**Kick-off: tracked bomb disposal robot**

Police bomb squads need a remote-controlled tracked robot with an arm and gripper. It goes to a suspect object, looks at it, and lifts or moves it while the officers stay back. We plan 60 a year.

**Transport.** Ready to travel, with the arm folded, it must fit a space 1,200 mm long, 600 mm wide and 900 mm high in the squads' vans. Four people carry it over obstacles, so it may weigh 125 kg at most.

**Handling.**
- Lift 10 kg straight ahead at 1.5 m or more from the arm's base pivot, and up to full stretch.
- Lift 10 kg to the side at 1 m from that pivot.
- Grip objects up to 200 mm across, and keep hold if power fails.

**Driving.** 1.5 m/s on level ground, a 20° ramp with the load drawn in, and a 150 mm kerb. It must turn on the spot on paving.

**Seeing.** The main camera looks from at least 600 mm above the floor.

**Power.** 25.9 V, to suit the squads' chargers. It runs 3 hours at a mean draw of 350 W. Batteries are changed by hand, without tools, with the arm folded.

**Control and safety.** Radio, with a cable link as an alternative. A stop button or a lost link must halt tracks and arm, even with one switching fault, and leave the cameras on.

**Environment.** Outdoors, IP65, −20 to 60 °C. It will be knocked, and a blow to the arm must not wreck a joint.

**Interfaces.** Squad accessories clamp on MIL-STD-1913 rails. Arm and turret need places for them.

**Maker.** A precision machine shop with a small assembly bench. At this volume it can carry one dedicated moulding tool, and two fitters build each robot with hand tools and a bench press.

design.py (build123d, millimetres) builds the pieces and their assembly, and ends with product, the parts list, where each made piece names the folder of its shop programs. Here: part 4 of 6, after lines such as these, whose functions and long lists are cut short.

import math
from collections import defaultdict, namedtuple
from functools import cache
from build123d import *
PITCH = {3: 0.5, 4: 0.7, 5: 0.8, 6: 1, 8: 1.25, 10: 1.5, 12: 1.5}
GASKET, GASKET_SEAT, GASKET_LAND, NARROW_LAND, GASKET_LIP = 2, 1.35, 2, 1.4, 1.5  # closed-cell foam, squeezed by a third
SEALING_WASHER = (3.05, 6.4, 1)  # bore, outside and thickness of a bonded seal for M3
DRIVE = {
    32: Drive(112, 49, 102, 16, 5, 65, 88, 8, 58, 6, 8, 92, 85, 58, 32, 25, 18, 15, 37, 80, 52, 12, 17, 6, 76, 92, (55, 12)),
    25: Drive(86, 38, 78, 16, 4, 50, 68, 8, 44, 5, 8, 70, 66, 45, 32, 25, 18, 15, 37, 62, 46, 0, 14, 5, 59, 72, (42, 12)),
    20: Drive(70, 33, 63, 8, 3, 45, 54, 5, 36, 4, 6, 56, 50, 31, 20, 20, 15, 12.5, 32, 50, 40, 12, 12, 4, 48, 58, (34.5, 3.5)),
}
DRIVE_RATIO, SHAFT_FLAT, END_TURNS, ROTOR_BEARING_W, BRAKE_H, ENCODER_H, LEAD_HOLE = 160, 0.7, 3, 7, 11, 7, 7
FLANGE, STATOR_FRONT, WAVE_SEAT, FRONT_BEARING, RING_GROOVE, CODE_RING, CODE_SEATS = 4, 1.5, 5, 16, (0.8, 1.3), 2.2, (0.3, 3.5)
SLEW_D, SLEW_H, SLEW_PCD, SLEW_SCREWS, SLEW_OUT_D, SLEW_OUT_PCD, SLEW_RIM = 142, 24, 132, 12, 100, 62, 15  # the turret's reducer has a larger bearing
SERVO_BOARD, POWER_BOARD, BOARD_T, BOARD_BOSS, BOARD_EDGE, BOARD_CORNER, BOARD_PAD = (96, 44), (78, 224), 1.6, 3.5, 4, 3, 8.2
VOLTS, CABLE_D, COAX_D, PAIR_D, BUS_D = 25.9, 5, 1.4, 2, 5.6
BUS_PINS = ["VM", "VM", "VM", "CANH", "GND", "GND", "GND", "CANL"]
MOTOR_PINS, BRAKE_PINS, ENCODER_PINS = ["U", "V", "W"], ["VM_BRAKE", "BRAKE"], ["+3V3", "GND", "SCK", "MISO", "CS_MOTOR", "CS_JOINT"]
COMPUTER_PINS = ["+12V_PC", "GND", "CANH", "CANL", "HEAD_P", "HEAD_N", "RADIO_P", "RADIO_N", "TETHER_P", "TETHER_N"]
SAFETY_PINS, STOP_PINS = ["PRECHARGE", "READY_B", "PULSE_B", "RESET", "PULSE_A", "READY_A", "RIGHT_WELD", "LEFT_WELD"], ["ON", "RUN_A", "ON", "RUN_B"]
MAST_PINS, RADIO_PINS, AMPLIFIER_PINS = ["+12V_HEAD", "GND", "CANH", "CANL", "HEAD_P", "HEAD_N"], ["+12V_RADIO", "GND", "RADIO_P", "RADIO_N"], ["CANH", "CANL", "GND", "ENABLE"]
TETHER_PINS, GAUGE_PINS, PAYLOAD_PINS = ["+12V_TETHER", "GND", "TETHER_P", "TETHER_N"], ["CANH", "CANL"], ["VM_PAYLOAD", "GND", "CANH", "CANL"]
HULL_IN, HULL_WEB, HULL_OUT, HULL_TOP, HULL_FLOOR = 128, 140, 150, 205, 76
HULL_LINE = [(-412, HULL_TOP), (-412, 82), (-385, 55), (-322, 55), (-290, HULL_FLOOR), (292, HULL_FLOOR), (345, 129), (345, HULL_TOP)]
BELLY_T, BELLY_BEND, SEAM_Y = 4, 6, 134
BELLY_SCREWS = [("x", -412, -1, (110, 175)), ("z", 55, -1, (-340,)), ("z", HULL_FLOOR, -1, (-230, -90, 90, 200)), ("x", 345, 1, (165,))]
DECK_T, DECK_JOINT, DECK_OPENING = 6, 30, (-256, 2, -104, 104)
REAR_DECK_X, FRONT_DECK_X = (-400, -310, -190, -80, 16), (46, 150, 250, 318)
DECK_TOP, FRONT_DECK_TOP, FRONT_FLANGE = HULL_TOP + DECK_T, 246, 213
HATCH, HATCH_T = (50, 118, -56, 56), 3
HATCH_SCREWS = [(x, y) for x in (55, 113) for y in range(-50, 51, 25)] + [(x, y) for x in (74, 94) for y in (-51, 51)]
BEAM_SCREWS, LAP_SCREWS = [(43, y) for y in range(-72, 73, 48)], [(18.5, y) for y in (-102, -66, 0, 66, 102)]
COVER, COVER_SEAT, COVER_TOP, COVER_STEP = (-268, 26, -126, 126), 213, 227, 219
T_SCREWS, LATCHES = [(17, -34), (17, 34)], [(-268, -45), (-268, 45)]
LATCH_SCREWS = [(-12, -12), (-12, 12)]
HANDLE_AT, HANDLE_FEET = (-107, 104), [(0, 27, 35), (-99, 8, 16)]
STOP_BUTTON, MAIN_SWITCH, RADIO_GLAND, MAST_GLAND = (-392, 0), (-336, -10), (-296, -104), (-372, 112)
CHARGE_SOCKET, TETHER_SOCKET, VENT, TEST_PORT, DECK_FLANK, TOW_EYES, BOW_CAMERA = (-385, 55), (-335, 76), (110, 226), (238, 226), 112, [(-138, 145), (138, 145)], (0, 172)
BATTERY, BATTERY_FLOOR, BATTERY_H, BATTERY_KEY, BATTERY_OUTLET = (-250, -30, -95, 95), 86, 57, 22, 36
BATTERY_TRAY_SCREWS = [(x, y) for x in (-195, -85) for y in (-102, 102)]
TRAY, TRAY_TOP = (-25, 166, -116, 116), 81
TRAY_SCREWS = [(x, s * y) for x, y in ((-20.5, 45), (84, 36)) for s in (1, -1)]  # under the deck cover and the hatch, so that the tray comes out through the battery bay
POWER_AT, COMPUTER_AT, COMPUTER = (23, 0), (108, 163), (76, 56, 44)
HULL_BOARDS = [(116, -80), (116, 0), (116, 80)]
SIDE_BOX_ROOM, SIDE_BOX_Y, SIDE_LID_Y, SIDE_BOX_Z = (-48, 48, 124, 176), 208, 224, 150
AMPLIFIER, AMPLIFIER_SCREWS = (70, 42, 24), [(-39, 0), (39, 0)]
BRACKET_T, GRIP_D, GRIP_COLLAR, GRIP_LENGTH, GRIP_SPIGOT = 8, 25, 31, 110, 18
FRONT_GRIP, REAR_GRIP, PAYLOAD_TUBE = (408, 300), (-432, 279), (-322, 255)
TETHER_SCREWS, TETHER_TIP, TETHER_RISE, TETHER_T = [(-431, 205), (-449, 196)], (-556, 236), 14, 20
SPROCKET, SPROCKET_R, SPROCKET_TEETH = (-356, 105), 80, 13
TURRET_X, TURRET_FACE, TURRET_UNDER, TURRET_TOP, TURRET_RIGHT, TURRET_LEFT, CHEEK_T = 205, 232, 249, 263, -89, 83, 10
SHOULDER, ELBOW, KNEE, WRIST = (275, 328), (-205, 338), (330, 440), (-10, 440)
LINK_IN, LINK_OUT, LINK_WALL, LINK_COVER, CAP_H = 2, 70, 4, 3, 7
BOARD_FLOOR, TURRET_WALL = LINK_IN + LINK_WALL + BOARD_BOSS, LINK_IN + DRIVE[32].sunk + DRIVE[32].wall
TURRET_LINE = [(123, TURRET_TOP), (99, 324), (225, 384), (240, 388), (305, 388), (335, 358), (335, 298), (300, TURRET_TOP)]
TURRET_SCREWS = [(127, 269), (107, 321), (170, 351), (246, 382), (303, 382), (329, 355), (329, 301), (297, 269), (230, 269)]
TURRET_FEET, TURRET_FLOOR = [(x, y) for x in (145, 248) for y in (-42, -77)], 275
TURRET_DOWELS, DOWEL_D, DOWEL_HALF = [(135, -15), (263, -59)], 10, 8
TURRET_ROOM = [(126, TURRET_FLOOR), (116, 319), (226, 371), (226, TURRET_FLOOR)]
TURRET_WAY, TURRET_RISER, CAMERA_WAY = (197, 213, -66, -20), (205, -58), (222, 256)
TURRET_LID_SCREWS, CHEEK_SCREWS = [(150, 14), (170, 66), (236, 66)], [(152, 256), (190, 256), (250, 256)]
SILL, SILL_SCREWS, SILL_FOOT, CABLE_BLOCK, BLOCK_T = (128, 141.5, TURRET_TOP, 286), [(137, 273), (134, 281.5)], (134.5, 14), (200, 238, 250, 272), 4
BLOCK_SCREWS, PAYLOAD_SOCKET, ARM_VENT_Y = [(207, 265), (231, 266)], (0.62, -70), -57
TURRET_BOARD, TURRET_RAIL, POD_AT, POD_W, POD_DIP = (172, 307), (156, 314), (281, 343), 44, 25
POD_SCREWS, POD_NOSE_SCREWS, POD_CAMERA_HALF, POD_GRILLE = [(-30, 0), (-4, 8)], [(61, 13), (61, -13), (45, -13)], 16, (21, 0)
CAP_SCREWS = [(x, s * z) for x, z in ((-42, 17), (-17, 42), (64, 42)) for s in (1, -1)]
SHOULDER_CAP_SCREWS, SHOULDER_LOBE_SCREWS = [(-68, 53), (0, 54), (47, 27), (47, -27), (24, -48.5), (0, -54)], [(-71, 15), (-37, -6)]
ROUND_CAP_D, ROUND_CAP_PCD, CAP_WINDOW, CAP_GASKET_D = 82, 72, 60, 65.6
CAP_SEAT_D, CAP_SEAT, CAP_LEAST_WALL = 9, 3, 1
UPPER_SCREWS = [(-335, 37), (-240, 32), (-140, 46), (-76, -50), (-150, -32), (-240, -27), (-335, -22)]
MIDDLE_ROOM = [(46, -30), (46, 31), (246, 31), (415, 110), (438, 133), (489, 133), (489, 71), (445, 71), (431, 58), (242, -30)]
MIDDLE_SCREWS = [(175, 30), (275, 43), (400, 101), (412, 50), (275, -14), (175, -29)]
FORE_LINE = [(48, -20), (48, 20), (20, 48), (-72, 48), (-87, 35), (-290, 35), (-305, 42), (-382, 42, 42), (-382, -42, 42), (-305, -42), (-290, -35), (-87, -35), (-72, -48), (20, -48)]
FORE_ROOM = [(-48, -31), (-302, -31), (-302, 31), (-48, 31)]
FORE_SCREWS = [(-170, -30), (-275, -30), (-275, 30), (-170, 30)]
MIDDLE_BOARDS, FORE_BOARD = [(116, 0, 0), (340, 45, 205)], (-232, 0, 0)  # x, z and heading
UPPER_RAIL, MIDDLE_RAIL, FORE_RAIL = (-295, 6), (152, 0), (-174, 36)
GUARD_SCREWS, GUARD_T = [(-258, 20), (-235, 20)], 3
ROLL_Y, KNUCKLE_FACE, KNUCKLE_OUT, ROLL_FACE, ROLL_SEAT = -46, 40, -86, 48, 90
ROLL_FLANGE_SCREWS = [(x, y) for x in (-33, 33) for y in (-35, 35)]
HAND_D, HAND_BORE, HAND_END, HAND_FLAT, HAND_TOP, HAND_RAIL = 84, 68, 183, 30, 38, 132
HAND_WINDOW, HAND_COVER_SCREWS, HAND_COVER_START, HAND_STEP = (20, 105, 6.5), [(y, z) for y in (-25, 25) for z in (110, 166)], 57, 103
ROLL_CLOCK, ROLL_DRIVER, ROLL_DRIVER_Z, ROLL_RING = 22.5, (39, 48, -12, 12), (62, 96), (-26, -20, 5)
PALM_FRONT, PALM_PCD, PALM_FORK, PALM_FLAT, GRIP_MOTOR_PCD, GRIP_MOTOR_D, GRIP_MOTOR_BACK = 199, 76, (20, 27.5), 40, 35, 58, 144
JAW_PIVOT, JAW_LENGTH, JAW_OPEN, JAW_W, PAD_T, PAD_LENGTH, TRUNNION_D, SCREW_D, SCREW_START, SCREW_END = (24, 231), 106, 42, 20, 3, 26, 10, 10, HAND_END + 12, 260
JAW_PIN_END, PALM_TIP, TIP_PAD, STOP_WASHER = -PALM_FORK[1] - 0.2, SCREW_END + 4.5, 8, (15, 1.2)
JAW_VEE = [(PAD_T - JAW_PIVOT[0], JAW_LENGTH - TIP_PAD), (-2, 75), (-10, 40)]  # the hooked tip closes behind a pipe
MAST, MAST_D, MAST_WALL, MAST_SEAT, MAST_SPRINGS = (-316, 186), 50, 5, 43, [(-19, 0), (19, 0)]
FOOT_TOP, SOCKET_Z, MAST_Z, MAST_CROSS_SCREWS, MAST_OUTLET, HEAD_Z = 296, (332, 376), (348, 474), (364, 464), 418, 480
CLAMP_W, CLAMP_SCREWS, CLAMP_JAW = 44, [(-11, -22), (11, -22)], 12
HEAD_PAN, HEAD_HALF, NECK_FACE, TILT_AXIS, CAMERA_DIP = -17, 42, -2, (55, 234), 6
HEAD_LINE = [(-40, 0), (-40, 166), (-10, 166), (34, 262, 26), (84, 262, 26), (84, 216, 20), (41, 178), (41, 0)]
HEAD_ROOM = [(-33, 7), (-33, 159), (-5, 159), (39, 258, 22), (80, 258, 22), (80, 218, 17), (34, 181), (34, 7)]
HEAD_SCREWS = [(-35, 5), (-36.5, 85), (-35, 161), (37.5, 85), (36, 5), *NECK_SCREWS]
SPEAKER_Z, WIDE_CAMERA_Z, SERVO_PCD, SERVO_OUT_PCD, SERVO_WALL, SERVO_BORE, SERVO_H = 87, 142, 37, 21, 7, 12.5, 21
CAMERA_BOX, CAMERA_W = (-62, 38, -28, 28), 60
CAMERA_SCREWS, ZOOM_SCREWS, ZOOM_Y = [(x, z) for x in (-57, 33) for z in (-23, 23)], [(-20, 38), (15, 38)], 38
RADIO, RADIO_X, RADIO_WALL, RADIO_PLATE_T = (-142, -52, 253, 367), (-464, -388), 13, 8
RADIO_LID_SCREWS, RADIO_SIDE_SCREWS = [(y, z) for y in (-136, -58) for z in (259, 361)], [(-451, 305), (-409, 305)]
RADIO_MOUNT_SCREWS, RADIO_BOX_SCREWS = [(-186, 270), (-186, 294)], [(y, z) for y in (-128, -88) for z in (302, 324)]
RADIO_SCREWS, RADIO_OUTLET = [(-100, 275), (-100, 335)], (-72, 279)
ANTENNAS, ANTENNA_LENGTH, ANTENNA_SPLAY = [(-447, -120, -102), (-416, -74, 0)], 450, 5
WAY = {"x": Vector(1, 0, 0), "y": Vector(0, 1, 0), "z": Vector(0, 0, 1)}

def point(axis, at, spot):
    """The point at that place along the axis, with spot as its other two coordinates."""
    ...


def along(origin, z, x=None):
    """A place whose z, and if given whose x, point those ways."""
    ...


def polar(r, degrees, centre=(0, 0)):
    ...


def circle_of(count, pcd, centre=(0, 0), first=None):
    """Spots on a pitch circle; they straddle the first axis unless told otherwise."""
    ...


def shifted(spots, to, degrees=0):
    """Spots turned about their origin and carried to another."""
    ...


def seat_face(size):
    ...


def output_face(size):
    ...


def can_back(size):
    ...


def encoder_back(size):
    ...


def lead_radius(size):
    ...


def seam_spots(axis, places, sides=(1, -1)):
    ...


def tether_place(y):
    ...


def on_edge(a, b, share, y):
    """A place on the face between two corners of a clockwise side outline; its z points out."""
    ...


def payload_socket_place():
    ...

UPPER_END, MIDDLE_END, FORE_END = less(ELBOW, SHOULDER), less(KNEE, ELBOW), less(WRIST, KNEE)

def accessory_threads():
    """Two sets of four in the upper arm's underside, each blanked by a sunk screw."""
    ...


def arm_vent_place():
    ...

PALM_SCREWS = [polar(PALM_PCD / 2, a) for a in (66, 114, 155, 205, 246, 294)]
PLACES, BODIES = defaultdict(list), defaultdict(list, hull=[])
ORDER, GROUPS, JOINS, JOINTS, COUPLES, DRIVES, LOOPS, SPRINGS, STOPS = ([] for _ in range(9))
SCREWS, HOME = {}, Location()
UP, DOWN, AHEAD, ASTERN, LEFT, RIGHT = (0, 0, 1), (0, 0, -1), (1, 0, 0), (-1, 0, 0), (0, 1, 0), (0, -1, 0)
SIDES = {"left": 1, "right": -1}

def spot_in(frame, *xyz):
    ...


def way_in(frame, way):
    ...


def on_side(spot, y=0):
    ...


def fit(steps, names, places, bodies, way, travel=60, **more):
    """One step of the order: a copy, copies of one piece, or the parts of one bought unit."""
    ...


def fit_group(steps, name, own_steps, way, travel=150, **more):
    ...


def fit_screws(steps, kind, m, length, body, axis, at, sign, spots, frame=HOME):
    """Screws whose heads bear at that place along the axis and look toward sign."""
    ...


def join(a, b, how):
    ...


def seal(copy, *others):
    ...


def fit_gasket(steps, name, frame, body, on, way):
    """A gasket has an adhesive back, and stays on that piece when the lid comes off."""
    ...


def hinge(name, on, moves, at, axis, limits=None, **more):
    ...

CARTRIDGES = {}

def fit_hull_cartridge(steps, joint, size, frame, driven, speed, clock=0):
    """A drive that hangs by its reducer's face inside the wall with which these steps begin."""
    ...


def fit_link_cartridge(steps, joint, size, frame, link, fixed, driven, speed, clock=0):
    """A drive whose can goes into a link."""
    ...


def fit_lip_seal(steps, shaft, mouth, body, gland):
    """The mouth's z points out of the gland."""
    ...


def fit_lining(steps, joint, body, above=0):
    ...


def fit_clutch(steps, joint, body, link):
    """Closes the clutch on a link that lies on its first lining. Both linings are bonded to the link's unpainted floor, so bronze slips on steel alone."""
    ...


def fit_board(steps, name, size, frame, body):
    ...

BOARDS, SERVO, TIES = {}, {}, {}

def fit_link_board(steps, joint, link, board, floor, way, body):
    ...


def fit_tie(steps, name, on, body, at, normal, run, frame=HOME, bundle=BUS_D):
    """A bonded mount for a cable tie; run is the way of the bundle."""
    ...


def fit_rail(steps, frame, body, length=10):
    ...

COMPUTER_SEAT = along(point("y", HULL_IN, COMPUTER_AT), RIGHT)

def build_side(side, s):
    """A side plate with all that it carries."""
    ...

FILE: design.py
def build_hull():
    steps, stern, bow = ORDER, HULL_LINE[0][0] - BELLY_T, HULL_LINE[-1][0] + BELLY_T
    fit(steps, "Belly", HOME, "hull", None)
    fit(steps, "Bow camera", along(point("x", bow, BOW_CAMERA), AHEAD), "hull", AHEAD)
    tray = fit(steps, "Electronics tray", HOME, "hull", UP, 150)
    for name, x, y, bundle in (("tray bus tie", 140, 30, BUS_D), ("right coax tie", 122, 36, 1.5), ("left coax tie", 122, 50, 1.5), ("nose bus tie", 112, -36, 4.6)):
        fit_tie(steps, name, tray, "hull", (x, y, TRAY_TOP), UP, AHEAD, bundle=bundle)
    fit_screws(steps, "Washer", 4, 10, "hull", "z", TRAY_TOP, 1, TRAY_SCREWS)
    fit_board(steps, "Power board", POWER_BOARD, Pos(*POWER_AT, TRAY_TOP + BOARD_BOSS), "hull")
    for joint, at in zip(("right nose", "turret", "left nose"), HULL_BOARDS):
        SERVO[joint] = fit_board(steps, "Servo board", SERVO_BOARD, Pos(*at, TRAY_TOP + BOARD_BOSS) * Rot(0, 0, 180), "hull")
    fit(steps, "Battery tray", HOME, "hull", UP, 150)
    fit_screws(steps, "Button", 4, 10, "hull", "z", HULL_FLOOR + 6, 1, BATTERY_TRAY_SCREWS)
    for side, s in SIDES.items():
        fit_group(steps, side + " side", build_side(side, s), (0, s, 0), 200)
    for axis, at, way, places in BELLY_SCREWS:
        fit_screws(steps, "Button", 5, 12, "hull", axis, at + way * BELLY_T, way, seam_spots(axis, places))
    fit(steps, "Tow eye", [along(point("x", stern, spot), ASTERN) for spot in TOW_EYES], "hull", ASTERN)
    front = []
    deck = fit(front, "Front deck", HOME, "hull", None)
    hinge("turret", "hull", "turret", (TURRET_X, 0, TURRET_FACE), UP, (-90, 90))  # it needs no clutch: in a side blow the belts skid first
    fit_hull_cartridge(front, "turret", 32, along((TURRET_X, 0, TURRET_FACE - output_face(32)), UP, ASTERN), "turret", 25)
    fit_lip_seal(front, SLEW_OUT_D, Pos(TURRET_X, 0, FRONT_DECK_TOP), "hull", deck)
    for name, spot in (("Vent", VENT), ("Port plug", TEST_PORT)):
        fit(front, name, along(point("y", DECK_FLANK, spot), LEFT), "hull", LEFT, 20)
    seal(fit(front, "Deck beam", HOME, "hull", DOWN), deck, "Rear deck-1")
    fit_screws(front, "Cap", 5, 16, "hull", "z", HULL_TOP - DECK_T, -1, BEAM_SCREWS)
    fit_group(steps, "front deck", front, UP)
    fit_screws(steps, "Button", 5, 16, "hull", "z", FRONT_FLANGE, 1, seam_spots("z", FRONT_DECK_X))
    for wall in ("Left side plate-1", "Right side plate-1"):
        seal(wall, "Belly-1", "Rear deck-1", deck, "Deck beam-1")
    seal("Belly-1", "Rear deck-1", deck)


def build_rear_deck():
    """It goes on once the arm's wires are plugged and tied in the hull."""
    steps = ORDER
    fit(steps, "Rear deck", HOME, "hull", None, path=[[0, 0, 3], [-520, 0, 0]])
    fit_screws(steps, "Button", 5, 16, "hull", "z", DECK_TOP, 1, seam_spots("z", REAR_DECK_X) + LAP_SCREWS)
    for name, spot in (("Stop button", STOP_BUTTON), ("Main switch", MAIN_SWITCH), ("Charge socket", CHARGE_SOCKET), ("Tether socket", TETHER_SOCKET)):
        fit(steps, name, Pos(*spot, DECK_TOP), "hull", UP)
    fit(steps, "Cable gland", [Pos(*spot, DECK_TOP) for spot in (RADIO_GLAND, MAST_GLAND)], "hull", UP)


def fit_pod(steps, side, face, s):
    own, centre = [], on_side(POD_AT, face + s * (POD_W / 2 + 3))
    PODS[side] = centre * Rot(0, POD_DIP, 0)
    fit(own, "Camera pod", centre, "turret", None)
    fit(own, "Turret camera", PODS[side], "turret", way_in(PODS[side], AHEAD))
    for way in (1, -1):
        fit_screws(own, "Button", 3, 10, "turret", "y", way * (POD_W / 2 - 1), way, POD_NOSE_SCREWS, PODS[side])
    fit_group(steps, side + " camera pod", own, (0, s, 0))
    fit_screws(steps, "Cap", 5, 55, "turret", "y", s * (POD_W / 2 + 3), s, POD_SCREWS, centre)


PODS = {}


def fit_cap(steps, name, frame, body, length, spots):
    own = []
    cap = fit(own, name, frame, body, None)
    fit_gasket(own, "Cap gasket", frame * Pos(0, 0, GASKET_SEAT - GASKET), body, cap, DOWN)
    fit_group(steps, cap.lower(), own, way_in(frame, UP), 20)
    fit_screws(steps, "Button", 4, length, body, "z", CAP_SEAT, 1, spots, frame)


def fit_link_cover(steps, name, link, way, screws, caps):
    out, face, body = (0, way, 0), way * (LINK_OUT + LINK_COVER), name.lower()
    fit_gasket(steps, name + " gasket", link, body, name + "-1", out)
    fit(steps, name + " cover", link, body, out, 30)
    fit_screws(steps, "Button", 4, 10, body, "y", face, way, screws, link)
    for cap, centre, tail, spots in caps:
        fit_cap(steps, cap, link * along(point("y", face, centre), out, tail), body, 12, spots)


UPPER, MIDDLE, FORE, KNUCKLE = (on_side(axis) for axis in (SHOULDER, ELBOW, KNEE, WRIST))
HAND = along((WRIST[0], ROLL_Y, WRIST[1]), ASTERN, RIGHT)
HAND_FUSE, COAX_COUPLER = FORE * Pos(-105, 54, FORE_ROOM[0][1]), FORE * along((-220, 54, FORE_ROOM[2][1]), DOWN)
UNFOLDED = {"second elbow": 90}  # stowed, the hand lies close over the middle arm


def build_hand():
    steps, gripper, tip, root = [], [], way_in(HAND, UP), way_in(HAND, DOWN)
    stroke, (pivot_y, pivot_z) = JAW_PIVOT[0] * math.tan(math.radians(JAW_OPEN)), JAW_PIVOT
    turns = round(stroke / PITCH[SCREW_D] * 360)
    hand, spindle = fit(steps, "Hand", HAND, "hand", None), []
    fit_link_cartridge(steps, "wrist roll", 20, HAND * Rot(0, 0, ROLL_CLOCK) * along((0, 0, ROLL_SEAT), DOWN), hand, "hand", "knuckle", 60, ROLL_CLOCK)
    seal(fit(steps, "Roll flange", HAND, "knuckle", root), *(CARTRIDGES["wrist roll"][kind] for kind in ("Reducer output", "Wire tube")), "Knuckle-1")
    fit_screws(steps, "Cap", 4, 12, "knuckle", "z", ROLL_FACE - 3.5, -1, circle_of(DRIVE[20].out_n, DRIVE[20].out_pcd), HAND)
    palm = fit(gripper, "Palm", HAND, "hand", None)
    screw = fit(spindle, "Lead screw", HAND, "lead screw", None)
    outer, inner = fit(spindle, ["Screw bearing outer", "Screw bearing inner"], HAND * Pos(0, 0, HAND_END), ["hand", "lead screw"], tip, 90)
    for name, z in (("Screw shim", SCREW_START), ("Lock nut", SCREW_START + 1)):
        fit(spindle, name, HAND * Pos(0, 0, z), "lead screw", tip, 80)
    fit_group(gripper, "spindle", spindle, root, 100)
    seal(palm, hand)
    join(outer, palm, "press")
    join(inner, screw, "press")
    motor = fit(gripper, ["Gripper motor", "Gripper motor output"], HAND, ["hand", "lead screw"], root)
    fit_screws(gripper, "Cap", 3, 20, "hand", "z", PALM_FRONT - 4, 1, circle_of(4, GRIP_MOTOR_PCD), HAND)
    nut = fit(gripper, "Lead nut", HAND * Pos(0, 0, pivot_z), "lead nut", tip)
    fit(gripper, "Stop washer", HAND * Pos(0, 0, SCREW_END), "lead screw", tip)
    fit_screws(gripper, "Button", 5, 8, "lead screw", "z", SCREW_END + STOP_WASHER[1], 1, [(0, 0)], HAND)
    hinge("gripper", "hand", "lead screw", spot_in(HAND, 0, 0, HAND_END + 6), tip, (-turns, turns), after=UNFOLDED)
    JOINTS.append({"name": "lead nut", "type": "slide", "on": "hand", "moves": "lead nut", "at": spot_in(HAND, 0, 0, pivot_z), "axis": root, "range": [-round(stroke, 2), round(stroke, 2)]})
    COUPLES.append({"follows": "lead nut", "drive": "gripper", "ratio": PITCH[SCREW_D] / 360, "between": [nut, screw]})
    DRIVES.append({"joint": "gripper", "by": motor, "rated": 3, "peak": 5, "speed": 800})
    join(fit(gripper, "Hand camera", HAND, "hand", way_in(HAND, AHEAD)), palm, "glue")
    fit_group(steps, "gripper", gripper, tip)
    fit_screws(steps, "Cap", 4, 25, "hand", "z", PALM_FRONT, 1, PALM_SCREWS, HAND)
    for name, half in (("upper jaw", HAND), ("lower jaw", HAND * Rot(0, 0, 180))):
        jaw = half * Pos(0, pivot_y, pivot_z) * Rot(-JAW_OPEN, 0, 0)
        copy = fit(steps, "Jaw", jaw, name, way_in(half, LEFT))
        fit(steps, "Jaw pin", half * along((0, pivot_y, pivot_z), AHEAD), "hand", way_in(half, AHEAD))
        fit_screws(steps, "Button", 5, 8, "hand", "x", JAW_PIN_END, -1, [JAW_PIVOT], half)
        hook, vee, heel = (point("x", 0, corner) for corner in JAW_VEE)
        for kind, start, run, middle in (("Tip pad", hook, WAY["z"], TIP_PAD / 2), ("Jaw pad", hook, hook - vee, -PAD_LENGTH / 2), ("Jaw pad", heel, vee - heel, PAD_LENGTH / 2 + 4)):
            face = jaw * along(start + run.normalized() * middle, WAY["x"].cross(run).normalized())
            join(fit(steps, kind, face, name, way_in(face, UP), 6), copy, "glue")
        hinge(name, "hand", name, jaw.position, way_in(half, AHEAD), (-JAW_OPEN, JAW_OPEN))
        LOOPS.append({"between": [name, "lead nut"], "type": "slot", "at": spot_in(half, 15, 0, pivot_z), "axis": way_in(half, AHEAD), "along": way_in(half, LEFT)})
    join(fit(steps, "Roll driver", HAND, "hand", way_in(HAND, AHEAD)), hand, "glue")  # with heat-conducting adhesive
    fit_rail(steps, HAND * along((0, HAND_TOP, HAND_RAIL), LEFT, UP), "hand")
    return steps


def build_arm():
    steps, d = ORDER, DRIVE[32]
    # The ranges are the controller's, which also keeps the links off each other, the hull and the mast.
    hinge("shoulder", "turret", "upper arm", UPPER.position, LEFT, (0, 195))
    hinge("elbow", "upper arm", "middle arm", MIDDLE.position, RIGHT, (0, 200))
    hinge("second elbow", "middle arm", "forearm", FORE.position, LEFT, (0, 200))
    hinge("wrist pitch", "forearm", "knuckle", KNUCKLE.position, LEFT, (-135, 135), after=UNFOLDED)
    hinge("wrist roll", "knuckle", "hand", spot_in(HAND, 0, 0, ROLL_FACE), ASTERN, after=UNFOLDED)
    base = fit(steps, "Turret base", HOME, "turret", UP)
    fit_screws(steps, "Cap", d.out_m, 20, "turret", "z", TURRET_FACE + 10, 1, circle_of(d.out_n, SLEW_OUT_PCD, (TURRET_X, 0)))
    fit_tie(steps, "well tie", base, "turret", (TURRET_X, -24, TURRET_FACE + 10), UP, RIGHT)
    for dowel in fit(steps, "Dowel", [Pos(*spot, TURRET_TOP) for spot in TURRET_DOWELS], "turret", UP):
        join(dowel, base, "press")
    housing = fit(steps, "Turret housing", HOME, "turret", UP)
    fit_screws(steps, "Cap", 8, 25, "turret", "z", TURRET_FLOOR, 1, TURRET_FEET)
    join(fit(steps, "Bumper pad", on_edge(*TURRET_LINE[1:3], 0.5, (TURRET_RIGHT - LINK_IN) / 2), "turret", UP), housing, "glue")
    fit(steps, "Payload socket", payload_socket_place(), "turret", way_in(payload_socket_place(), UP), 20)
    fit_link_cartridge(steps, "shoulder", 32, UPPER * along((0, -seat_face(32), 0), LEFT, ASTERN), housing, "turret", "upper arm", 15)
    fit_link_board(steps, "shoulder", HOME, (*TURRET_BOARD, 180), TURRET_WALL, -1, "turret")
    low, high = (point("y", -76, corner) for corner in TURRET_ROOM[1:3])
    fit_tie(steps, "turret tie", housing, "turret", low + (high - low) * 0.75, (high - low).cross(Vector(RIGHT)).normalized(), tuple(high - low))
    seal(base, fit(steps, "Turret lid", Pos(0, 0, TURRET_TOP), "turret", LEFT, 100), housing, *(CARTRIDGES["turret"][kind] for kind in ("Reducer output", "Wire tube")))
    seal("Turret lid-1", housing)
    fit_screws(steps, "Button", 4, 8, "turret", "z", TURRET_TOP + 2, 1, TURRET_LID_SCREWS)
    fit(steps, "Turret sill", HOME, "turret", UP)
    fit_screws(steps, "Cap", 4, 16, "turret", "z", TURRET_TOP + 9, 1, [SILL_FOOT])
    fit_gasket(steps, "Hatch gasket", HOME, "hull", "Front deck-1", UP)
    fit(steps, "Hatch", Pos(0, 0, FRONT_DECK_TOP - HATCH_T), "hull", None, path=[[0, 0, 8], [-80, 0, 0]])
    fit_screws(steps, "Button", 3, 8, "hull", "z", FRONT_DECK_TOP, 1, HATCH_SCREWS)

    upper, middle, fore, wrist, floor, cup = [], [], [], [], LINK_IN + LINK_WALL, along((0, LINK_IN, 0), RIGHT)
    link = fit(upper, "Upper arm", UPPER, "upper arm", None)
    for size, axis in ((32, UPPER), (25, MIDDLE)):
        fit_lip_seal(upper, DRIVE[size].case_d, axis * cup, "upper arm", link)
    for place in accessory_threads():
        fit_screws(upper, "Sunk", 4, 6, "upper arm", "z", -0.02, 1, [(0, 0)], UPPER * place)
    for name, x, z in (("shoulder tie", -150, 0), ("upper arm tie", -258, 5), ("elbow tie", -365, 9)):
        fit_tie(upper, name, link, "upper arm", (x, floor, z), LEFT, ASTERN, UPPER)
    fit_lining(steps, "shoulder", "upper arm")
    fit_group(steps, "upper arm", upper, LEFT, 60)
    fit_clutch(steps, "shoulder", "upper arm", link)

    link = fit(middle, "Middle arm", MIDDLE, "middle arm", None)
    fit_link_cartridge(middle, "elbow", 25, MIDDLE * along((0, -seat_face(25), 0), LEFT, AHEAD), link, "middle arm", "upper arm", 20)
    fit_link_cartridge(middle, "second elbow", 25, FORE * along((0, -seat_face(25), 0), LEFT, ASTERN), link, "middle arm", "forearm", 20)
    for joint, board in zip(("elbow", "second elbow"), MIDDLE_BOARDS):
        fit_link_board(middle, joint, MIDDLE, board, BOARD_FLOOR, -1, "middle arm")
    for name, x, z in (("middle rear tie", 90, MIDDLE_ROOM[1][1]), ("middle tie", 222, MIDDLE_ROOM[1][1]), ("middle front tie", 462, MIDDLE_ROOM[4][1])):
        fit_tie(middle, name, link, "middle arm", (x, -56, z), DOWN, AHEAD, MIDDLE)
    low, high = (point("y", -56, corner) for corner in MIDDLE_ROOM[2:4])
    fit_tie(middle, "crank tie", link, "middle arm", low + (high - low) * 0.7, (high - low).cross(Vector(RIGHT)).normalized(), tuple(high - low), MIDDLE)
    for k, kind in enumerate(("motor", "brake", "encoder")):
        fit_tie(middle, f"second elbow {kind} tie", link, "middle arm", (434 - 7 * k, -BOARD_FLOOR, 76 + 14 * k), RIGHT, (2, 0, 1), MIDDLE, 3)
    fit(middle, "Vent", MIDDLE * arm_vent_place(), "middle arm", way_in(arm_vent_place(), UP), 20)
    join(fit(middle, "Bumper pad", MIDDLE * Pos(26, -36, 48), "middle arm", UP), link, "glue")
    fit_lining(middle, "elbow", "upper arm")
    fit_group(steps, "middle arm", middle, RIGHT, 60)
    fit_clutch(steps, "elbow", "upper arm", "Upper arm-1")

    link = fit(fore, "Forearm", FORE, "forearm", None)
    fit_link_cartridge(fore, "wrist pitch", 20, KNUCKLE * along((0, seat_face(20), 0), RIGHT, AHEAD), link, "forearm", "knuckle", 30)
    fit_lip_seal(fore, DRIVE[25].case_d, FORE * cup, "forearm", link)
    fit_link_board(fore, "wrist pitch", FORE, FORE_BOARD, BOARD_FLOOR, 1, "forearm")
    fit_tie(fore, "forearm bus tie", link, "forearm", (-110, 58, FORE_ROOM[2][1]), DOWN, ASTERN, FORE)
    fit_tie(fore, "forearm tie", link, "forearm", (-250, 54, FORE_ROOM[0][1]), UP, AHEAD, FORE)
    join(fit(fore, "Hand fuse", HAND_FUSE, "forearm", UP, 8), link, "glue")
    join(fit(fore, "Coax coupler", COAX_COUPLER, "forearm", DOWN, 8), link, "glue")
    join(fit(fore, "Bumper pad", FORE * Pos(-26, 36, 48), "forearm", UP), link, "glue")
    fit_rail(fore, FORE * Pos(*FORE_RAIL, FORE_LINE[4][1]), "forearm", 8)
    fit(fore, "Wrist guard", FORE, "forearm", UP)
    fit_screws(fore, "Button", 4, 8, "forearm", "z", FORE_LINE[4][1] + 3, 1, GUARD_SCREWS, FORE)
    fit_lining(steps, "second elbow", "forearm")
    fit_group(steps, "forearm", fore, LEFT, 110)
    fit_clutch(steps, "second elbow", "forearm", link)

    link = fit(wrist, "Knuckle", KNUCKLE, "knuckle", None)
    fit_lip_seal(wrist, DRIVE[20].case_d, KNUCKLE * Rot(0, 0, 180) * cup, "knuckle", link)
    fit_lining(steps, "wrist pitch", "knuckle")
    fit_group(steps, "knuckle", wrist, RIGHT, 60)
    fit_clutch(steps, "wrist pitch", "knuckle", link)
    fit_group(steps, "hand", build_hand(), ASTERN, 30)
    fit_screws(steps, "Cap", 4, 16, "knuckle", "z", ROLL_FACE, 1, ROLL_FLANGE_SCREWS, HAND)

    round_screws = circle_of(4, ROUND_CAP_PCD)
    seal(fit(steps, "Hand cover", HAND, "hand", RIGHT), "Hand-1", "Palm-1", "Hand camera-1")
    fit_screws(steps, "Button", 3, 8, "hand", "x", HAND_FLAT + 3, 1, HAND_COVER_SCREWS, HAND)
    cap_seat = KNUCKLE * along((0, KNUCKLE_OUT, 0), RIGHT)
    seal(fit(steps, "Wrist cap", cap_seat, "knuckle", RIGHT, 20), link)
    fit_screws(steps, "Button", 4, 10, "knuckle", "z", CAP_SEAT, 1, round_screws, cap_seat)
    fit_link_cover(steps, "Forearm", FORE, 1, FORE_SCREWS, [("Elbow cap", (0, 0), ASTERN, CAP_SCREWS), ("Wrist cap", FORE_END, AHEAD, round_screws)])
    fit_link_cover(steps, "Middle arm", MIDDLE, -1, MIDDLE_SCREWS, [("Elbow cap", (0, 0), AHEAD, CAP_SCREWS), ("Elbow cap", MIDDLE_END, ASTERN, CAP_SCREWS)])
    fit_rail(steps, MIDDLE * along(point("y", -LINK_OUT - LINK_COVER, MIDDLE_RAIL), RIGHT), "middle arm")
    fit_link_cover(steps, "Upper arm", UPPER, 1, UPPER_SCREWS, [("Shoulder cap", (0, 0), AHEAD, [(x, -z) for x, z in SHOULDER_CAP_SCREWS]), ("Elbow cap", UPPER_END, AHEAD, CAP_SCREWS)])
    fit_screws(steps, "Button", 4, 6, "upper arm", "y", LINK_OUT + LINK_COVER + CAP_SEAT, 1, SHOULDER_LOBE_SCREWS, UPPER)
    fit_rail(steps, UPPER * along(point("y", LINK_OUT + LINK_COVER, UPPER_RAIL), LEFT), "upper arm")
    fit_gasket(steps, "Turret gasket", HOME, "turret", housing, RIGHT)
    fit(steps, "Turret cover", HOME, "turret", RIGHT)
    fit_screws(steps, "Button", 4, 12, "turret", "y", TURRET_RIGHT - 6, -1, TURRET_SCREWS)
    fit_rail(steps, along(point("y", TURRET_RIGHT - 6, TURRET_RAIL), RIGHT), "turret", 8)
    seal(cheek := fit(steps, "Turret cheek", HOME, "turret", LEFT), base)
    fit_screws(steps, "Cap", 5, 20, "turret", "y", TURRET_LEFT + CHEEK_T, 1, CHEEK_SCREWS)
    fit_screws(steps, "Cap", 4, 16, "turret", "y", TURRET_LEFT + CHEEK_T, 1, SILL_SCREWS)
    fit_screws(steps, "Button", 4, 8, "turret", "y", TURRET_LEFT + CHEEK_T + BLOCK_T, 1, BLOCK_SCREWS)
    for wall, y, out in ((cheek, TURRET_LEFT + CHEEK_T + BLOCK_T, LEFT), (base, TURRET_RIGHT, RIGHT)):
        join(fit(steps, "Grommet", along(point("y", y, CAMERA_WAY), out), "turret", out, 12), wall, "press")
    fit_pod(steps, "left", TURRET_LEFT + CHEEK_T, 1)
    fit_pod(steps, "right", TURRET_RIGHT - 6, -1)


POLE = Pos(*MAST, 0)
HEAD = POLE * Pos(0, 0, HEAD_Z) * Rot(0, 0, HEAD_PAN)
CAMERA = HEAD * on_side(TILT_AXIS, NECK_FACE + 1) * Rot(0, CAMERA_DIP, 0)
PAN_SERVO, TILT_SERVO = HEAD * Pos(0, 0, SERVO_WALL), HEAD * along(point("y", NECK_FACE - SERVO_WALL, TILT_AXIS), RIGHT)


def close_clamp(steps, copy, s):
    join(copy, f"Payload tube-{1 if s > 0 else 2}", "clamp")
    fit_screws(steps, "Cap", 6, 25, "hull", "x", CLAMP_JAW, 1, CLAMP_SCREWS, on_side(PAYLOAD_TUBE, s * MAST[1]))


def build_head():
    steps, near, far, front = [], way_in(HEAD, RIGHT), way_in(HEAD, LEFT), way_in(HEAD, AHEAD)
    hinge("pan", "hull", "head", HEAD.position, UP)
    hinge("tilt", "head", "camera", CAMERA.position, near, (CAMERA_DIP - 45, CAMERA_DIP + 90))
    head, pan = fit(steps, "Head", HEAD, "head", None), []
    still = POLE * Pos(0, 0, HEAD_Z + SERVO_WALL)
    servos = {"pan": fit(pan, ["Head servo", "Head servo output"], [PAN_SERVO, still], ["head", "hull"], None)}
    for copy, servo in zip(fit(pan, ["Slip ring", "Slip ring rotor"], [PAN_SERVO, still], ["head", "hull"], UP), servos["pan"]):
        join(copy, servo, "glue")
    fit_group(steps, "pan drive", pan, None, path=[[0, 0, 12], way_in(HEAD, (0, -80, 0))])
    fit_screws(steps, "Cap", 3, 10, "head", "z", 3.2 - SERVO_WALL, -1, circle_of(4, SERVO_PCD), PAN_SERVO)
    servos["tilt"] = fit(steps, ["Head servo", "Head servo output"], [TILT_SERVO, TILT_SERVO * Rot(0, 0, -CAMERA_DIP)], ["head", "camera"], near)
    fit_screws(steps, "Cap", 3, 10, "head", "z", 3.2 - SERVO_WALL, -1, circle_of(4, SERVO_PCD), TILT_SERVO)
    DRIVES.extend({"joint": joint, "by": servo, "rated": 2, "peak": 4, "speed": 60} for joint, servo in servos.items())
    fit_tie(steps, "neck tie", head, "head", (26, NECK_FACE - SERVO_WALL, 180), RIGHT, (0.5, 0, 1), HEAD, 2.5)
    fit_tie(steps, "head tie", head, "head", (HEAD_ROOM[0][0], -22, 100), AHEAD, UP, HEAD, 2.5)
    seal(fit(steps, "Mast cap", POLE, "hull", DOWN), servos["pan"][1])
    fit_screws(steps, "Cap", 3, 10, "hull", "z", MAST_Z[1], -1, circle_of(4, SERVO_OUT_PCD), POLE)
    for name, z in (("Loudspeaker", SPEAKER_Z), ("Wide camera", WIDE_CAMERA_Z)):
        join(fit(steps, name, HEAD * along((HEAD_LINE[-1][0], 0, z), AHEAD), "head", front, 30), head, "glue")
    housing = fit(steps, "Camera housing", CAMERA, "camera", far)
    fit_screws(steps, "Cap", 3, 10, "camera", "y", 4, 1, circle_of(4, SERVO_OUT_PCD), CAMERA)
    seal(head, servos["pan"][0], servos["tilt"][0])
    seal(housing, servos["tilt"][1])
    fit(steps, "Zoom camera", CAMERA, "camera", far)
    fit(steps, "Sealing washer", [CAMERA * Pos(*spot, CAMERA_BOX[3]) for spot in ZOOM_SCREWS], "camera", way_in(CAMERA, UP), 10)
    fit_screws(steps, "Button", 3, 10, "camera", "z", CAMERA_BOX[3] + SEALING_WASHER[2], 1, ZOOM_SCREWS, CAMERA)
    lens = CAMERA * along((CAMERA_BOX[1], ZOOM_Y - 2, 0), AHEAD)
    join(hood := fit(steps, "Lens hood", lens, "camera", way_in(lens, UP)), housing, "glue")
    join(fit(steps, "Camera window", lens, "camera", way_in(lens, UP)), hood, "glue")
    return steps


def build_mast():
    steps = ORDER
    close_clamp(steps, fit(steps, "Mast foot", on_side(PAYLOAD_TUBE, MAST[1]), "hull", LEFT), 1)
    fit(steps, "Mast spring mount", [POLE * Pos(*spot, FOOT_TOP) for spot in MAST_SPRINGS], "hull", UP)
    fit(steps, "Mast socket", POLE, "hull", UP)
    fit_screws(steps, "Cap", 6, 20, "hull", "z", SOCKET_Z[0] + 9, 1, MAST_SPRINGS, POLE)
    seal(fit(steps, "Mast tube", POLE, "hull", UP), "Mast socket-1", "Mast cap-1")
    fit(steps, "Cable gland", POLE * along((1 - MAST_D / 2, 0, MAST_OUTLET), ASTERN), "hull", ASTERN)
    fit_group(steps, "head", build_head(), UP, 40)
    for s in (1, -1):
        for y, z in zip((30, MAST_D / 2 - 1), MAST_CROSS_SCREWS):
            fit_screws(steps, "Button", 5, 10, "hull", "y", s * y, s, [(0, z)], POLE)
    fit_gasket(steps, "Camera gasket", CAMERA, "camera", "Camera housing-1", LEFT)
    fit(steps, "Camera lid", CAMERA, "camera", way_in(HEAD, LEFT))
    fit_screws(steps, "Button", 3, 8, "camera", "y", CAMERA_W + 3, 1, CAMERA_SCREWS, CAMERA)
    fit_gasket(steps, "Head gasket", HEAD, "head", "Head-1", RIGHT)
    fit(steps, "Head cover", HEAD, "head", way_in(HEAD, RIGHT), 20)
    fit_screws(steps, "Button", 3, 8, "head", "y", -HEAD_HALF, -1, HEAD_SCREWS, HEAD)

def build_radio():
    steps, mount, (back, front) = ORDER, [], RADIO_X
    clamp = fit(mount, "Radio mount", on_side(PAYLOAD_TUBE, -MAST[1]), "hull", None)
    fit(mount, "Radio plate", HOME, "hull", ASTERN)
    fit_screws(mount, "Sunk", 6, 20, "hull", "x", front + 0.03, -1, RADIO_MOUNT_SCREWS)
    fit_group(steps, "radio mount", mount, RIGHT, 60)
    close_clamp(steps, clamp, -1)
    fit(steps, "Radio box", HOME, "hull", UP, 120)
    fit_screws(steps, "Cap", 5, 16, "hull", "x", front + RADIO_PLATE_T, 1, RADIO_BOX_SCREWS)
    fit_screws(steps, "Button", 4, 6, "hull", "y", RADIO[0], -1, RADIO_SIDE_SCREWS)
    fit(steps, "Radio", HOME, "hull", ASTERN, 80)
    fit_screws(steps, "Button", 3, 8, "hull", "x", front - RADIO_WALL - 3, -1, RADIO_SCREWS)
    fit(steps, "Cable gland", along(point("x", front, RADIO_OUTLET), AHEAD), "hull", AHEAD, 12)
    fit(steps, "Antenna", [Pos(x, y, RADIO[3]) * Rot(0, 0, splay) for x, y, splay in ANTENNAS], "hull", UP)
    fit_gasket(steps, "Radio gasket", HOME, "hull", "Radio box-1", ASTERN)
    fit(steps, "Radio lid", HOME, "hull", ASTERN, 10)
    fit_screws(steps, "Button", 3, 8, "hull", "x", back - 3, -1, RADIO_LID_SCREWS)


def build_tether_arm():
    steps = ORDER
    arm = fit(steps, "Tether arm", Pos(0, -HULL_OUT, 0), "hull", (0, 1, 0), 30)
    fit_screws(steps, "Sunk", 6, 20, "hull", "y", 0.03 - HULL_OUT - BRACKET_T, -1, TETHER_SCREWS)
    bobbin = tether_place(TETHER_T / 2 - HULL_OUT)
    join(fit(steps, "Tether bobbin", bobbin, "hull", way_in(bobbin, UP)), arm, "glue")


def close_hull():
    steps, lid = ORDER, []
    for z in (BATTERY_FLOOR, BATTERY_FLOOR + BATTERY_H):  # each pack passes between the belt and the stowed arm
        fit(steps, "Battery", Pos(0, 0, z), "hull", None, path=[[0, 0, DECK_TOP + 19 - z], [0, -340, 0]])
    fit_gasket(steps, "Cover gasket", Pos(0, 0, DECK_TOP), "hull", "Rear deck-1", UP)
    cover = fit(lid, "Deck cover", HOME, "hull", None)
    join(fit(lid, "Battery pad", Pos(0, 0, COVER_STEP), "hull", DOWN), cover, "glue")
    for s in SIDES.values():
        handle = Pos(HANDLE_AT[0], s * HANDLE_AT[1], COVER_TOP)
        fit(lid, "Deck handle", handle, "hull", UP)
        for x, floor, length in HANDLE_FEET:
            fit_screws(lid, "Cap", 5, length, "hull", "z", floor, 1, [(x, 0)], handle)
    fit_group(steps, "deck cover", lid, None, path=[[0, 0, 25], [0, -380, 0]])
    fit(steps, "T-screw", [Pos(*spot, COVER_STEP) * Rot(0, 0, 90) for spot in T_SCREWS], "hull", UP, 35)
    for spot in LATCHES:
        fit(steps, "Draw latch", Pos(*spot, DECK_TOP), "hull", UP, 30)
        fit_screws(steps, "Button", 4, 8, "hull", "z", DECK_TOP + 2, 1, shifted(LATCH_SCREWS, spot))


for stage in (build_hull, build_arm, build_rear_deck, build_mast, build_radio, build_tether_arm, close_hull):
    stage()


# ==== Wiring
# Rails: two 25.9 V packs feed the power board, each through an XT60 lead fused at 40 A in the pack, and report their state on CAN.
#   The charge socket feeds them through a 10 A fuse and a diode, and so can also power a robot whose packs are flat.
#   Contactors K1 and K2, in series: left track amplifier (40 A fuse) and arm bus (25 A). K3 and K4: right track amplifier (40 A) and nose bus (10 A).
#   The arm draws 18 A in a full lift on low packs, and 24 A with every axis at work; each pole of its bus has three 9 A contacts and three wires.
#   The thin wires on a bus have fuses of their own: 1 A on each servo board for its brake, 2 A for the payload socket, 5 A in the forearm for the hand.
#   Main switch (5 A fuse): a 12 V converter each for the computer with its coax cameras, the head and the radio (2 A), and the tether (1 A, fused).
# Stop chain: channel A works K1 and K3, channel B works K2, K4 and the amplifiers' enable line. Each has its own contact in the stop button
#   and its own watchdog, which drops out 0.1 s after the computer's last pulse: on a remote stop, a lost link or a crash. Every track, nose and
#   arm drive is then cut, and their spring brakes close. A diode across each pair of contactors takes braking energy back to the packs.
#   A channel stays off, at power-up too, until the operator's reset. Before it passes that on, the computer sees that both contacts of the button
#   agree, and reads the voltage between each open pair without and with precharge: the first shows a weld in K1 or K3, the second in K2 or K4.
# Drivers: each track motor, with its brake and encoder, hangs on its amplifier. Each joint's motor, brake and encoders have three
#   leads to a servo board of their own; the wrist roll's go to a small driver in the hand. The bus (supply and CAN) runs from board to board
#   through the hollow joints, and through a slip ring to that driver and the gripper motor. Its fine-stranded wires lie loose, so that each twists
#   by itself, and are tied with the joint at mid travel. The hand camera has its own coax in that loom, with one coupler before the slip ring.
#   The mast cable reaches the head's servos and cameras through a second slip ring.

FREE_LENGTHS = {
    "battery 1": [85], "battery gauge 1": [85], "battery 2": [110], "battery gauge 2": [115], "left track supply": [110], "left track CAN": [135],
    "left track motor": [110, 130, 110], "left track brake and encoder": [130, 130, 113], "left nose motor": [125], "left nose brake": [105], "left nose encoder": [130],
    "right track supply": [110], "right track CAN": [140], "right track motor": [110, 130, 110], "right track brake and encoder": [130, 130, 113], "right nose motor": [130],
    "right nose brake": [120], "right nose encoder": [135], "turret motor": [41], "turret brake": [50], "turret encoder": [60], "right nose bus": [45],
    "left nose bus": [75, 175], "turret bus": [95], "computer": [100], "safety": [130], "switches": [135, 125, 135, 140, 160, 130], "sockets": [135, 125, 135, 140, 85, 130],
    "bow camera": [110, 200], "arm bus": [80, 238, 145, 100, 410, 115, 115, 358, 80, 90, 100, 90, 120, 328, 105, 90, 140, 140, 160, 90],
    "shoulder motor": [60], "shoulder brake": [50], "shoulder encoder": [65], "elbow motor": [75], "elbow brake": [65], "elbow encoder": [80], "second elbow motor": [105, 70],
    "second elbow brake": [100, 65], "second elbow encoder": [110, 80], "wrist pitch motor": [75], "wrist pitch brake": [60], "wrist pitch encoder": [75], "payload": [65],
    "hand": [70, 305, 130, 65], "wrist roll motor": [60], "wrist roll brake": [36], "wrist roll encoder": [45], "roll driver": [105], "gripper": [80], "hand camera": [105],
    "left turret camera": [80, 355, 135], "right turret camera": [90, 368, 140], "mast": [125, 130, 110, 85, 275, 95], "pan servo": [30], "wide camera": [120],
    "tilt servo": [80, 140], "zoom camera": [50, 175], "loudspeaker": [65], "radio": [125, 130, 115, 165, 110], "antenna 1": [70], "antenna 2": [65],
}
HARNESSES = []
COLOURS = {"GND": "black", "U": "brown", "V": "grey", "W": "blue", "CANH": "yellow", "CANL": "green", "BRAKE": "violet"}
ALONG_X, ALONG_Y = AHEAD, LEFT


def is_supply(net):
    return net.startswith(("VM", "+", "BAT", "GND"))


def colour(net):
    return COLOURS.get(net, "red" if is_supply(net) else "orange" if net.endswith("_P") else "white")


def plug(board, ref, **more):
    return {"board": board, "ref": ref, "keyed": "numbered sleeve and lead length", **more}


def socket(copy, by, at, out, row, frame=HOME, **more):
    return {"on": copy, "by": by, "at": spot_in(frame, *at), "out": way_in(frame, out), "row": way_in(frame, row), "keyed": "numbered sleeve and lead length", **more}


def wires(a, b, nets, size, amps, signal="AWG26 PTFE"):
    """Wires between two ends, pin for pin; without a signal size all carry the current."""
    heavy = [is_supply(net) or not signal for net in nets]
    return [[net, f"{a}.{k + 1}", f"{b}.{k + 1}", f"{size if heavy[k] else signal} {colour(net)}", amps if heavy[k] else 0.05] for k, net in enumerate(nets)]


def led(frame, *points):
    return [spot_in(frame, *p) for p in points]


def harness(name, after, ends, runs, wiring=(), cables=(), holds=None, cover=None):
    """A run lists ends and holds by name, with the points that the fitter leads it through; the free lengths come from FREE_LENGTHS."""
    lengths, holds, laid = iter(FREE_LENGTHS.get(name, ())), dict(holds or {}), []
    for run in runs:
        holds.update({stop: TIES[stop] for stop in run if isinstance(stop, str) and stop in TIES and stop not in holds})
        via = [part for stop in run[:-1] for part in ((stop, next(lengths, 0)) if isinstance(stop, str) else (stop,))] + run[-1:]
        wrap = "black sleeve" if run[0] == "grommet" else cover
        laid.append({"via": via, "cover": wrap} if wrap else via)
    HARNESSES.append({"name": name, "after": after, "ends": ends, "holds": holds, "runs": laid, "wires": list(wiring), "cables": list(cables)})


def driver_pads(x, y, pitch=1.3):
    return socket("Roll driver-1", "solder", (ROLL_DRIVER[0] + x, y, ROLL_DRIVER_Z[1]), UP, ALONG_Y, HAND, pitch=pitch)


def cartridge_leads(joint):
    """For motor, brake and encoders: the end on the cartridge, the end on its driver, and the wires."""
    c, side = CARTRIDGES[joint], 25
    d, back, frame = DRIVE[c["size"]], can_back(c["size"]), c["frame"]
    size, amps = {32: ("AWG16 PTFE", 9.5), 25: ("AWG18 PTFE", 6.4), 20: ("AWG22 PTFE", 3)}[c["size"]]
    out, row, root = (*polar(1, side), 0), (*polar(1, side + 90), 0), (lead_radius(c["size"]), 0)
    if joint in SERVO:
        motor, brake, encoder = plug(SERVO[joint], "J3", fitted_in_place=True), plug(SERVO[joint], "J4"), plug(SERVO[joint], "J5")
    else:
        motor, brake, encoder = driver_pads(2.5, 8, 1.8), driver_pads(2.5, 1), driver_pads(2.5, -6.5, 1.1)
    return {
        "motor": (socket(c["Stator"], "lead", (*root, STATOR_FRONT - d.stator_h), DOWN, ALONG_Y, frame, pitch=2.1), motor, wires("motor plug", "motor", MOTOR_PINS, size, amps, None)),
        "brake": (socket(c["Brake"], "lead", (*polar(d.brake_d / 2, side), back - BRAKE_H / 2), out, row, frame, pitch=1.2), brake,
                  wires("brake plug", "brake", BRAKE_PINS, "AWG26 PTFE", 0.45, None)),
        "encoder": (socket(c["Encoder"], "JST GH 6", (*polar(d.brake_pcd / 2 + 4, side), back - BRAKE_H - ENCODER_H / 2), out, row, frame), encoder,
                    wires("encoder plug", "encoder", ENCODER_PINS, "AWG28 PTFE", 0.1, "AWG28 PTFE")),
    }


def past_brake(joint):
    """Where the motor leads turn out of the brake's notch."""
    c = CARTRIDGES[joint]
    return spot_in(c["frame"], lead_radius(c["size"]) + 5, 0, can_back(c["size"]) - 7)


def wire_joint(joint, after):
    for kind, (end, board_end, wiring) in cartridge_leads(joint).items():
        name = f"{joint} {kind}"
        way = [past_brake(joint)] * (kind == "motor") + [name + " tie"] * (name + " tie" in TIES)
        harness(name, after, {kind: end, kind + " plug": board_end}, [[kind, *way, kind + " plug"]], wiring, cover="twisted")


def through(joint):
    """The two mouths of a joint's wire tube, the encoder's first."""
    c = CARTRIDGES[joint]
    return led(c["frame"], (0, 0, encoder_back(c["size"]) + 4), (0, 0, output_face(c["size"]) - 4))


def can_pair(a, b, pins_a, pins_b):
    return {"kind": "2x0.14 twisted pair robot cable", "d": PAIR_D, "from": a, "to": b,
            "cores": [[net, str(pins_a.index(net) + 1), str(pins_b.index(net) + 1), colour(net), 0.05] for net in ("CANH", "CANL")]}


def bus_wiring(a, b, amps, size="AWG18 flex PTFE", feed="VM"):
    """Three wires a pole share the amps that the joints beyond can draw."""
    wiring = wires(a, b, [feed if net == "VM" else net for net in BUS_PINS], size, amps / 3)
    return [wire for wire in wiring if is_supply(wire[0])], [can_pair(a, b, BUS_PINS, BUS_PINS)]


def wire_bus(name, after, start, finish, amps, *way, **more):
    ends = {"in": plug(*start), "out": plug(SERVO[finish[0]], finish[1])}
    harness(name + " bus", after, ends, [["in", *way, "out"]], *bus_wiring("in", "out", amps, **more))


def gland(number):
    place = PLACES["Cable gland"][number - 1]
    return {"by": f"Cable gland-{number}", "at": spot_in(place, 0, 0, 7), "along": way_in(place, UP)}


def outdoor_cable(nets, a, b):
    return {"kind": f"{len(nets)}x0.25 twisted pair PUR cable", "d": CABLE_D, "from": a, "to": b,
            "cores": [[net, str(k), str(k), colour(net), 1.5 if is_supply(net) else 0.05] for k, net in enumerate(nets, 1)]}


CAMERA_COAX = {"kind": "micro coax", "d": COAX_D, "from": "computer", "to": "camera", "amps": 0.35}
HAND_COAX = {**CAMERA_COAX, "kind": "micro coax robot cable", "amps": 0.1}


def coax_port(number):
    return socket("Computer-1", "SMA", (*((-8, -14), (8, -14), (26, 14), (26, -14))[number - 1], COMPUTER[2]), UP, ALONG_X, COMPUTER_SEAT, fitted_in_place=True)


def wire_hull():
    power, open_hull = "Power board-1", "@right side"
    for k, place in enumerate(PLACES["Battery"], 1):
        for name, ref, by, y, wiring in (("battery", 3 - k, "XT60", -30, (["GND", "BAT"], "AWG12 silicone", 30)), ("battery gauge", 15 + k, "Micro-Fit 2x1", 36, (GAUGE_PINS, "AWG24 PTFE", 0.05, None))):
            ends = {"board": plug(power, f"J{ref}"), "battery": socket(f"Battery-{k}", by, (BATTERY[1], y, BATTERY_OUTLET), AHEAD, ALONG_Y, place)}
            harness(f"{name} {k}", f"Battery-{k}", ends, [["board", "battery"]], wires("board", "battery", *wiring), cover="twisted" if "gauge" in name else None)
    for k, (side, s) in enumerate(SIDES.items(), 1):
        face, inward, amplifier = s * (SIDE_BOX_Y - AMPLIFIER[2]), (0, -s, 0), f"Track amplifier-{k}"
        for kind, ref, by, z, wiring in (("supply", 3 * k, "XT60", 143, (["GND", side.upper() + "_TRACK"], "AWG12 silicone", 28, None)), ("CAN", 3 * k + 2, "JST PH 4", 160, (AMPLIFIER_PINS, "AWG26 PTFE", 0.05))):
            ends = {"board": plug(power, f"J{ref}"), "amplifier": socket(amplifier, by, (20, face, z), inward, ALONG_X)}
            harness(f"{side} track {kind}", open_hull, ends, [["board", [25, s * HULL_IN, z], "amplifier"]], wires("board", "amplifier", *wiring), cover="twisted" if kind == "CAN" else None)
        signals = ["+24V", "BRAKE", "+5V", "GND", "ENCODER_P", "ENCODER_N"]
        for kind, by, z, rise, tie, wiring in (("motor", "MR60", 140, 20, "motor", (MOTOR_PINS, "AWG12 silicone", 24, None)), ("brake and encoder", "JST XH 6", 160, 50, "signal", (signals, "AWG26 PTFE", 0.5, None))):
            x, height = polar(45, rise, SPROCKET)
            ends = {"motor": socket(f"Track motor-{k}", "lead", (x, s * 114, height), point("y", 0, polar(1, rise)), ALONG_Y), "amplifier": socket(amplifier, by, (-18, face, z), inward, ALONG_X)}
            run = ["motor", f"{side} rear {tie} tie", f"{side} front {tie} tie", [-26, s * HULL_IN, z], "amplifier"]
            harness(f"{side} track {kind}", f"@{side} side", ends, [run], wires("motor", "amplifier", *wiring), cover="twisted" if tie == "signal" else None)
        wire_joint(side + " nose", open_hull)
    wire_joint("turret", "@front deck")
    wire_bus("right nose", open_hull, (power, "J7"), ("right nose", "J2"), 6, size="AWG20 PTFE", feed="VM_NOSE>VM")
    wire_bus("left nose", open_hull, (SERVO["right nose"], "J1"), ("left nose", "J1"), 3, "nose bus tie", [122, 0, 130], size="AWG20 PTFE")
    wire_bus("turret", open_hull, (power, "J4"), ("turret", "J2"), 24, feed="VM_ARM>VM")
    for name, ref, by, spot, wiring in (("computer", "J11", "JST XH 10", (-28, 0), (COMPUTER_PINS, "AWG22 PTFE", 1.9)), ("safety", "J18", "JST PH 8", (-15, 12), (SAFETY_PINS, "AWG26 PTFE", 0.05))):
        ends = {"board": plug(power, ref), "computer": socket("Computer-1", by, (*spot, COMPUTER[2]), UP, ALONG_Y, COMPUTER_SEAT)}
        harness(name, open_hull, ends, [["board", "computer"]], wires("board", "computer", *wiring), cover="twisted")
    ends = {"switch plug": plug(power, "J9"), "stop plug": plug(power, "J10")}
    for name, copy, (x, y) in (("switch", "Main switch-1", MAIN_SWITCH), ("stop", "Stop button-1", STOP_BUTTON)):
        ends[name] = socket(copy, "ferrule", (x + 11, y, DECK_TOP - 21), AHEAD, ALONG_Y, pitch=4)
    rear, front = "right stern tie", "right front panel tie"
    harness("switches", "Main switch-1", ends, [["switch", rear, "right rear panel tie", front, "switch plug"], ["stop", rear], [front, "stop plug"]],
            wires("switch plug", "switch", ["FUSED", "ON"], "AWG20 PTFE", 3, None) + wires("stop plug", "stop", STOP_PINS, "AWG22 PTFE", 0.3, None))
    ends = {"charge plug": plug(power, "J15"), "tether plug": plug(power, "J14")}
    for name, spot, pitch in (("charge", CHARGE_SOCKET, 6), ("tether", TETHER_SOCKET, 2)):
        ends[name] = socket(name.capitalize() + " socket-1", "lead", (*spot, DECK_TOP - 14), DOWN, ALONG_Y, pitch=pitch)
    rear, front = "left stern tie", "left front panel tie"
    harness("sockets", "Tether socket-1", ends, [["charge", rear, "left rear panel tie", front, "charge plug"], ["tether", rear], [front, "tether plug"]],
            wires("charge plug", "charge", ["GND", "+CHARGE"], "AWG16 PTFE", 7.5) + wires("tether plug", "tether", TETHER_PINS, "AWG24 PTFE", 0.5), cover="twisted")
    ends = {"computer": coax_port(3), "camera": socket("Bow camera-1", "lead", (0, 0, -8), DOWN, ALONG_X, PLACES["Bow camera"][0])}
    harness("bow camera", open_hull, ends, [["computer", "bow tie", "camera"]], cables=[CAMERA_COAX])


def wire_arm_bus():
    """One loom, threaded on and tied as the arm grows. The bus enters and leaves each board; the coax passes them by."""
    turret, riser = ["tray bus tie", [185, 12, 88], *through("turret"), "well tie"], [*TURRET_RISER, TURRET_FLOOR]
    upper = ["turret tie", spot_in(UPPER, -24, -84, 4), *through("shoulder"), spot_in(UPPER, -40, 66, 0), "shoulder tie", "upper arm tie", "elbow tie",
             spot_in(MIDDLE, 36, 66, 0), *through("elbow")[::-1], spot_in(MIDDLE, 30, -66, 6), "middle rear tie"]
    crank = ["crank tie", "middle front tie", spot_in(FORE, -30, -66, 8), *through("second elbow"), spot_in(FORE, -40, 66, 0)]
    ends = {"computer": coax_port(4), "camera": socket("Coax coupler-1", "SMA", (11, 0, 7), AHEAD, ALONG_Y, COAX_COUPLER, after="Wire guide 25-2", fitted_in_place=True)}
    holds, runs, wiring, cables = {}, [], [], [HAND_COAX]
    for start, finish, after, amps, way in ((("turret", "J1"), ("shoulder", "J1"), SERVO["shoulder"], 21, [*turret, riser, [176, -72, 304]]),
                                            (("shoulder", "J2"), ("elbow", "J1"), "Wire guide 25-1", 15, upper),
                                            (("elbow", "J2"), ("second elbow", "J2"), SERVO["second elbow"], 9, ["middle tie"]),
                                            (("second elbow", "J1"), ("wrist pitch", "J2"), "Wire guide 25-2", 6, [*crank, "forearm bus tie"])):
        a, b = start[0] + " out", finish[0] + " in"
        ends.update({end: plug(SERVO[joint], ref, after=after, fitted_in_place=True) for end, (joint, ref) in ((a, start), (b, finish))})
        holds.update({stop: {**TIES[stop], "after": after} for stop in way if isinstance(stop, str)})
        runs.append([a, *way, b])
        supply, pair = bus_wiring(a, b, amps)
        wiring += supply
        cables += pair
    runs += [["computer", "tray bus tie"], ["well tie", riser, "turret tie"], ["middle rear tie", "middle tie"], ["middle tie", "crank tie"], ["forearm bus tie", "camera"]]
    harness("arm bus", SERVO["shoulder"], ends, runs, wiring, cables, holds)


def wire_arm():
    wire_arm_bus()
    for joint in ("shoulder", "elbow", "second elbow", "wrist pitch"):
        wire_joint(joint, SERVO[joint])
    ends = {"board": plug(SERVO["shoulder"], "J6"), "socket": socket("Payload socket-1", "lead", (0, 0, -14), DOWN, ALONG_Y, payload_socket_place(), pitch=2)}
    harness("payload", SERVO["shoulder"], ends, [["board", "socket"]], wires("board", "socket", PAYLOAD_PINS, "AWG24 PTFE", 1.5), cover="twisted")
    wire_hand()
    for k, (side, s) in enumerate(SIDES.items(), 1):  # laid while the hull and the turret's well are open; the tail waits for its camera
        pod, outlet = f"@{side} camera pod", PLACES["Grommet"][k - 1]
        ends = {"computer": coax_port(3 - k), "camera": socket(f"Turret camera-{k}", "solder", (38, 0, -4), ASTERN, ALONG_Y, PODS[side], after=pod)}
        sweep = [[TURRET_X - 22, -14, 82], [TURRET_X - 3, -12, 88]] * (s < 0)  # it passes under the bus, and rises on its own side
        way = sweep + [[TURRET_X + 2, 4.5 * s, z] for z in (112, 234)] + [[CAMERA_WAY[0], s * 36, CAMERA_WAY[1]]]
        harness(side + " turret camera", SERVO["shoulder"], ends, [["computer", side + " coax tie", *way, "grommet"], ["grommet", *led(PODS[side], (22, 0, -42)), "camera"]], cables=[CAMERA_COAX],
                holds={"grommet": {"by": f"Grommet-{k}", "at": spot_in(outlet, 0, 0, -2.5), "along": way_in(outlet, UP), "after": f"Grommet-{k}"}})
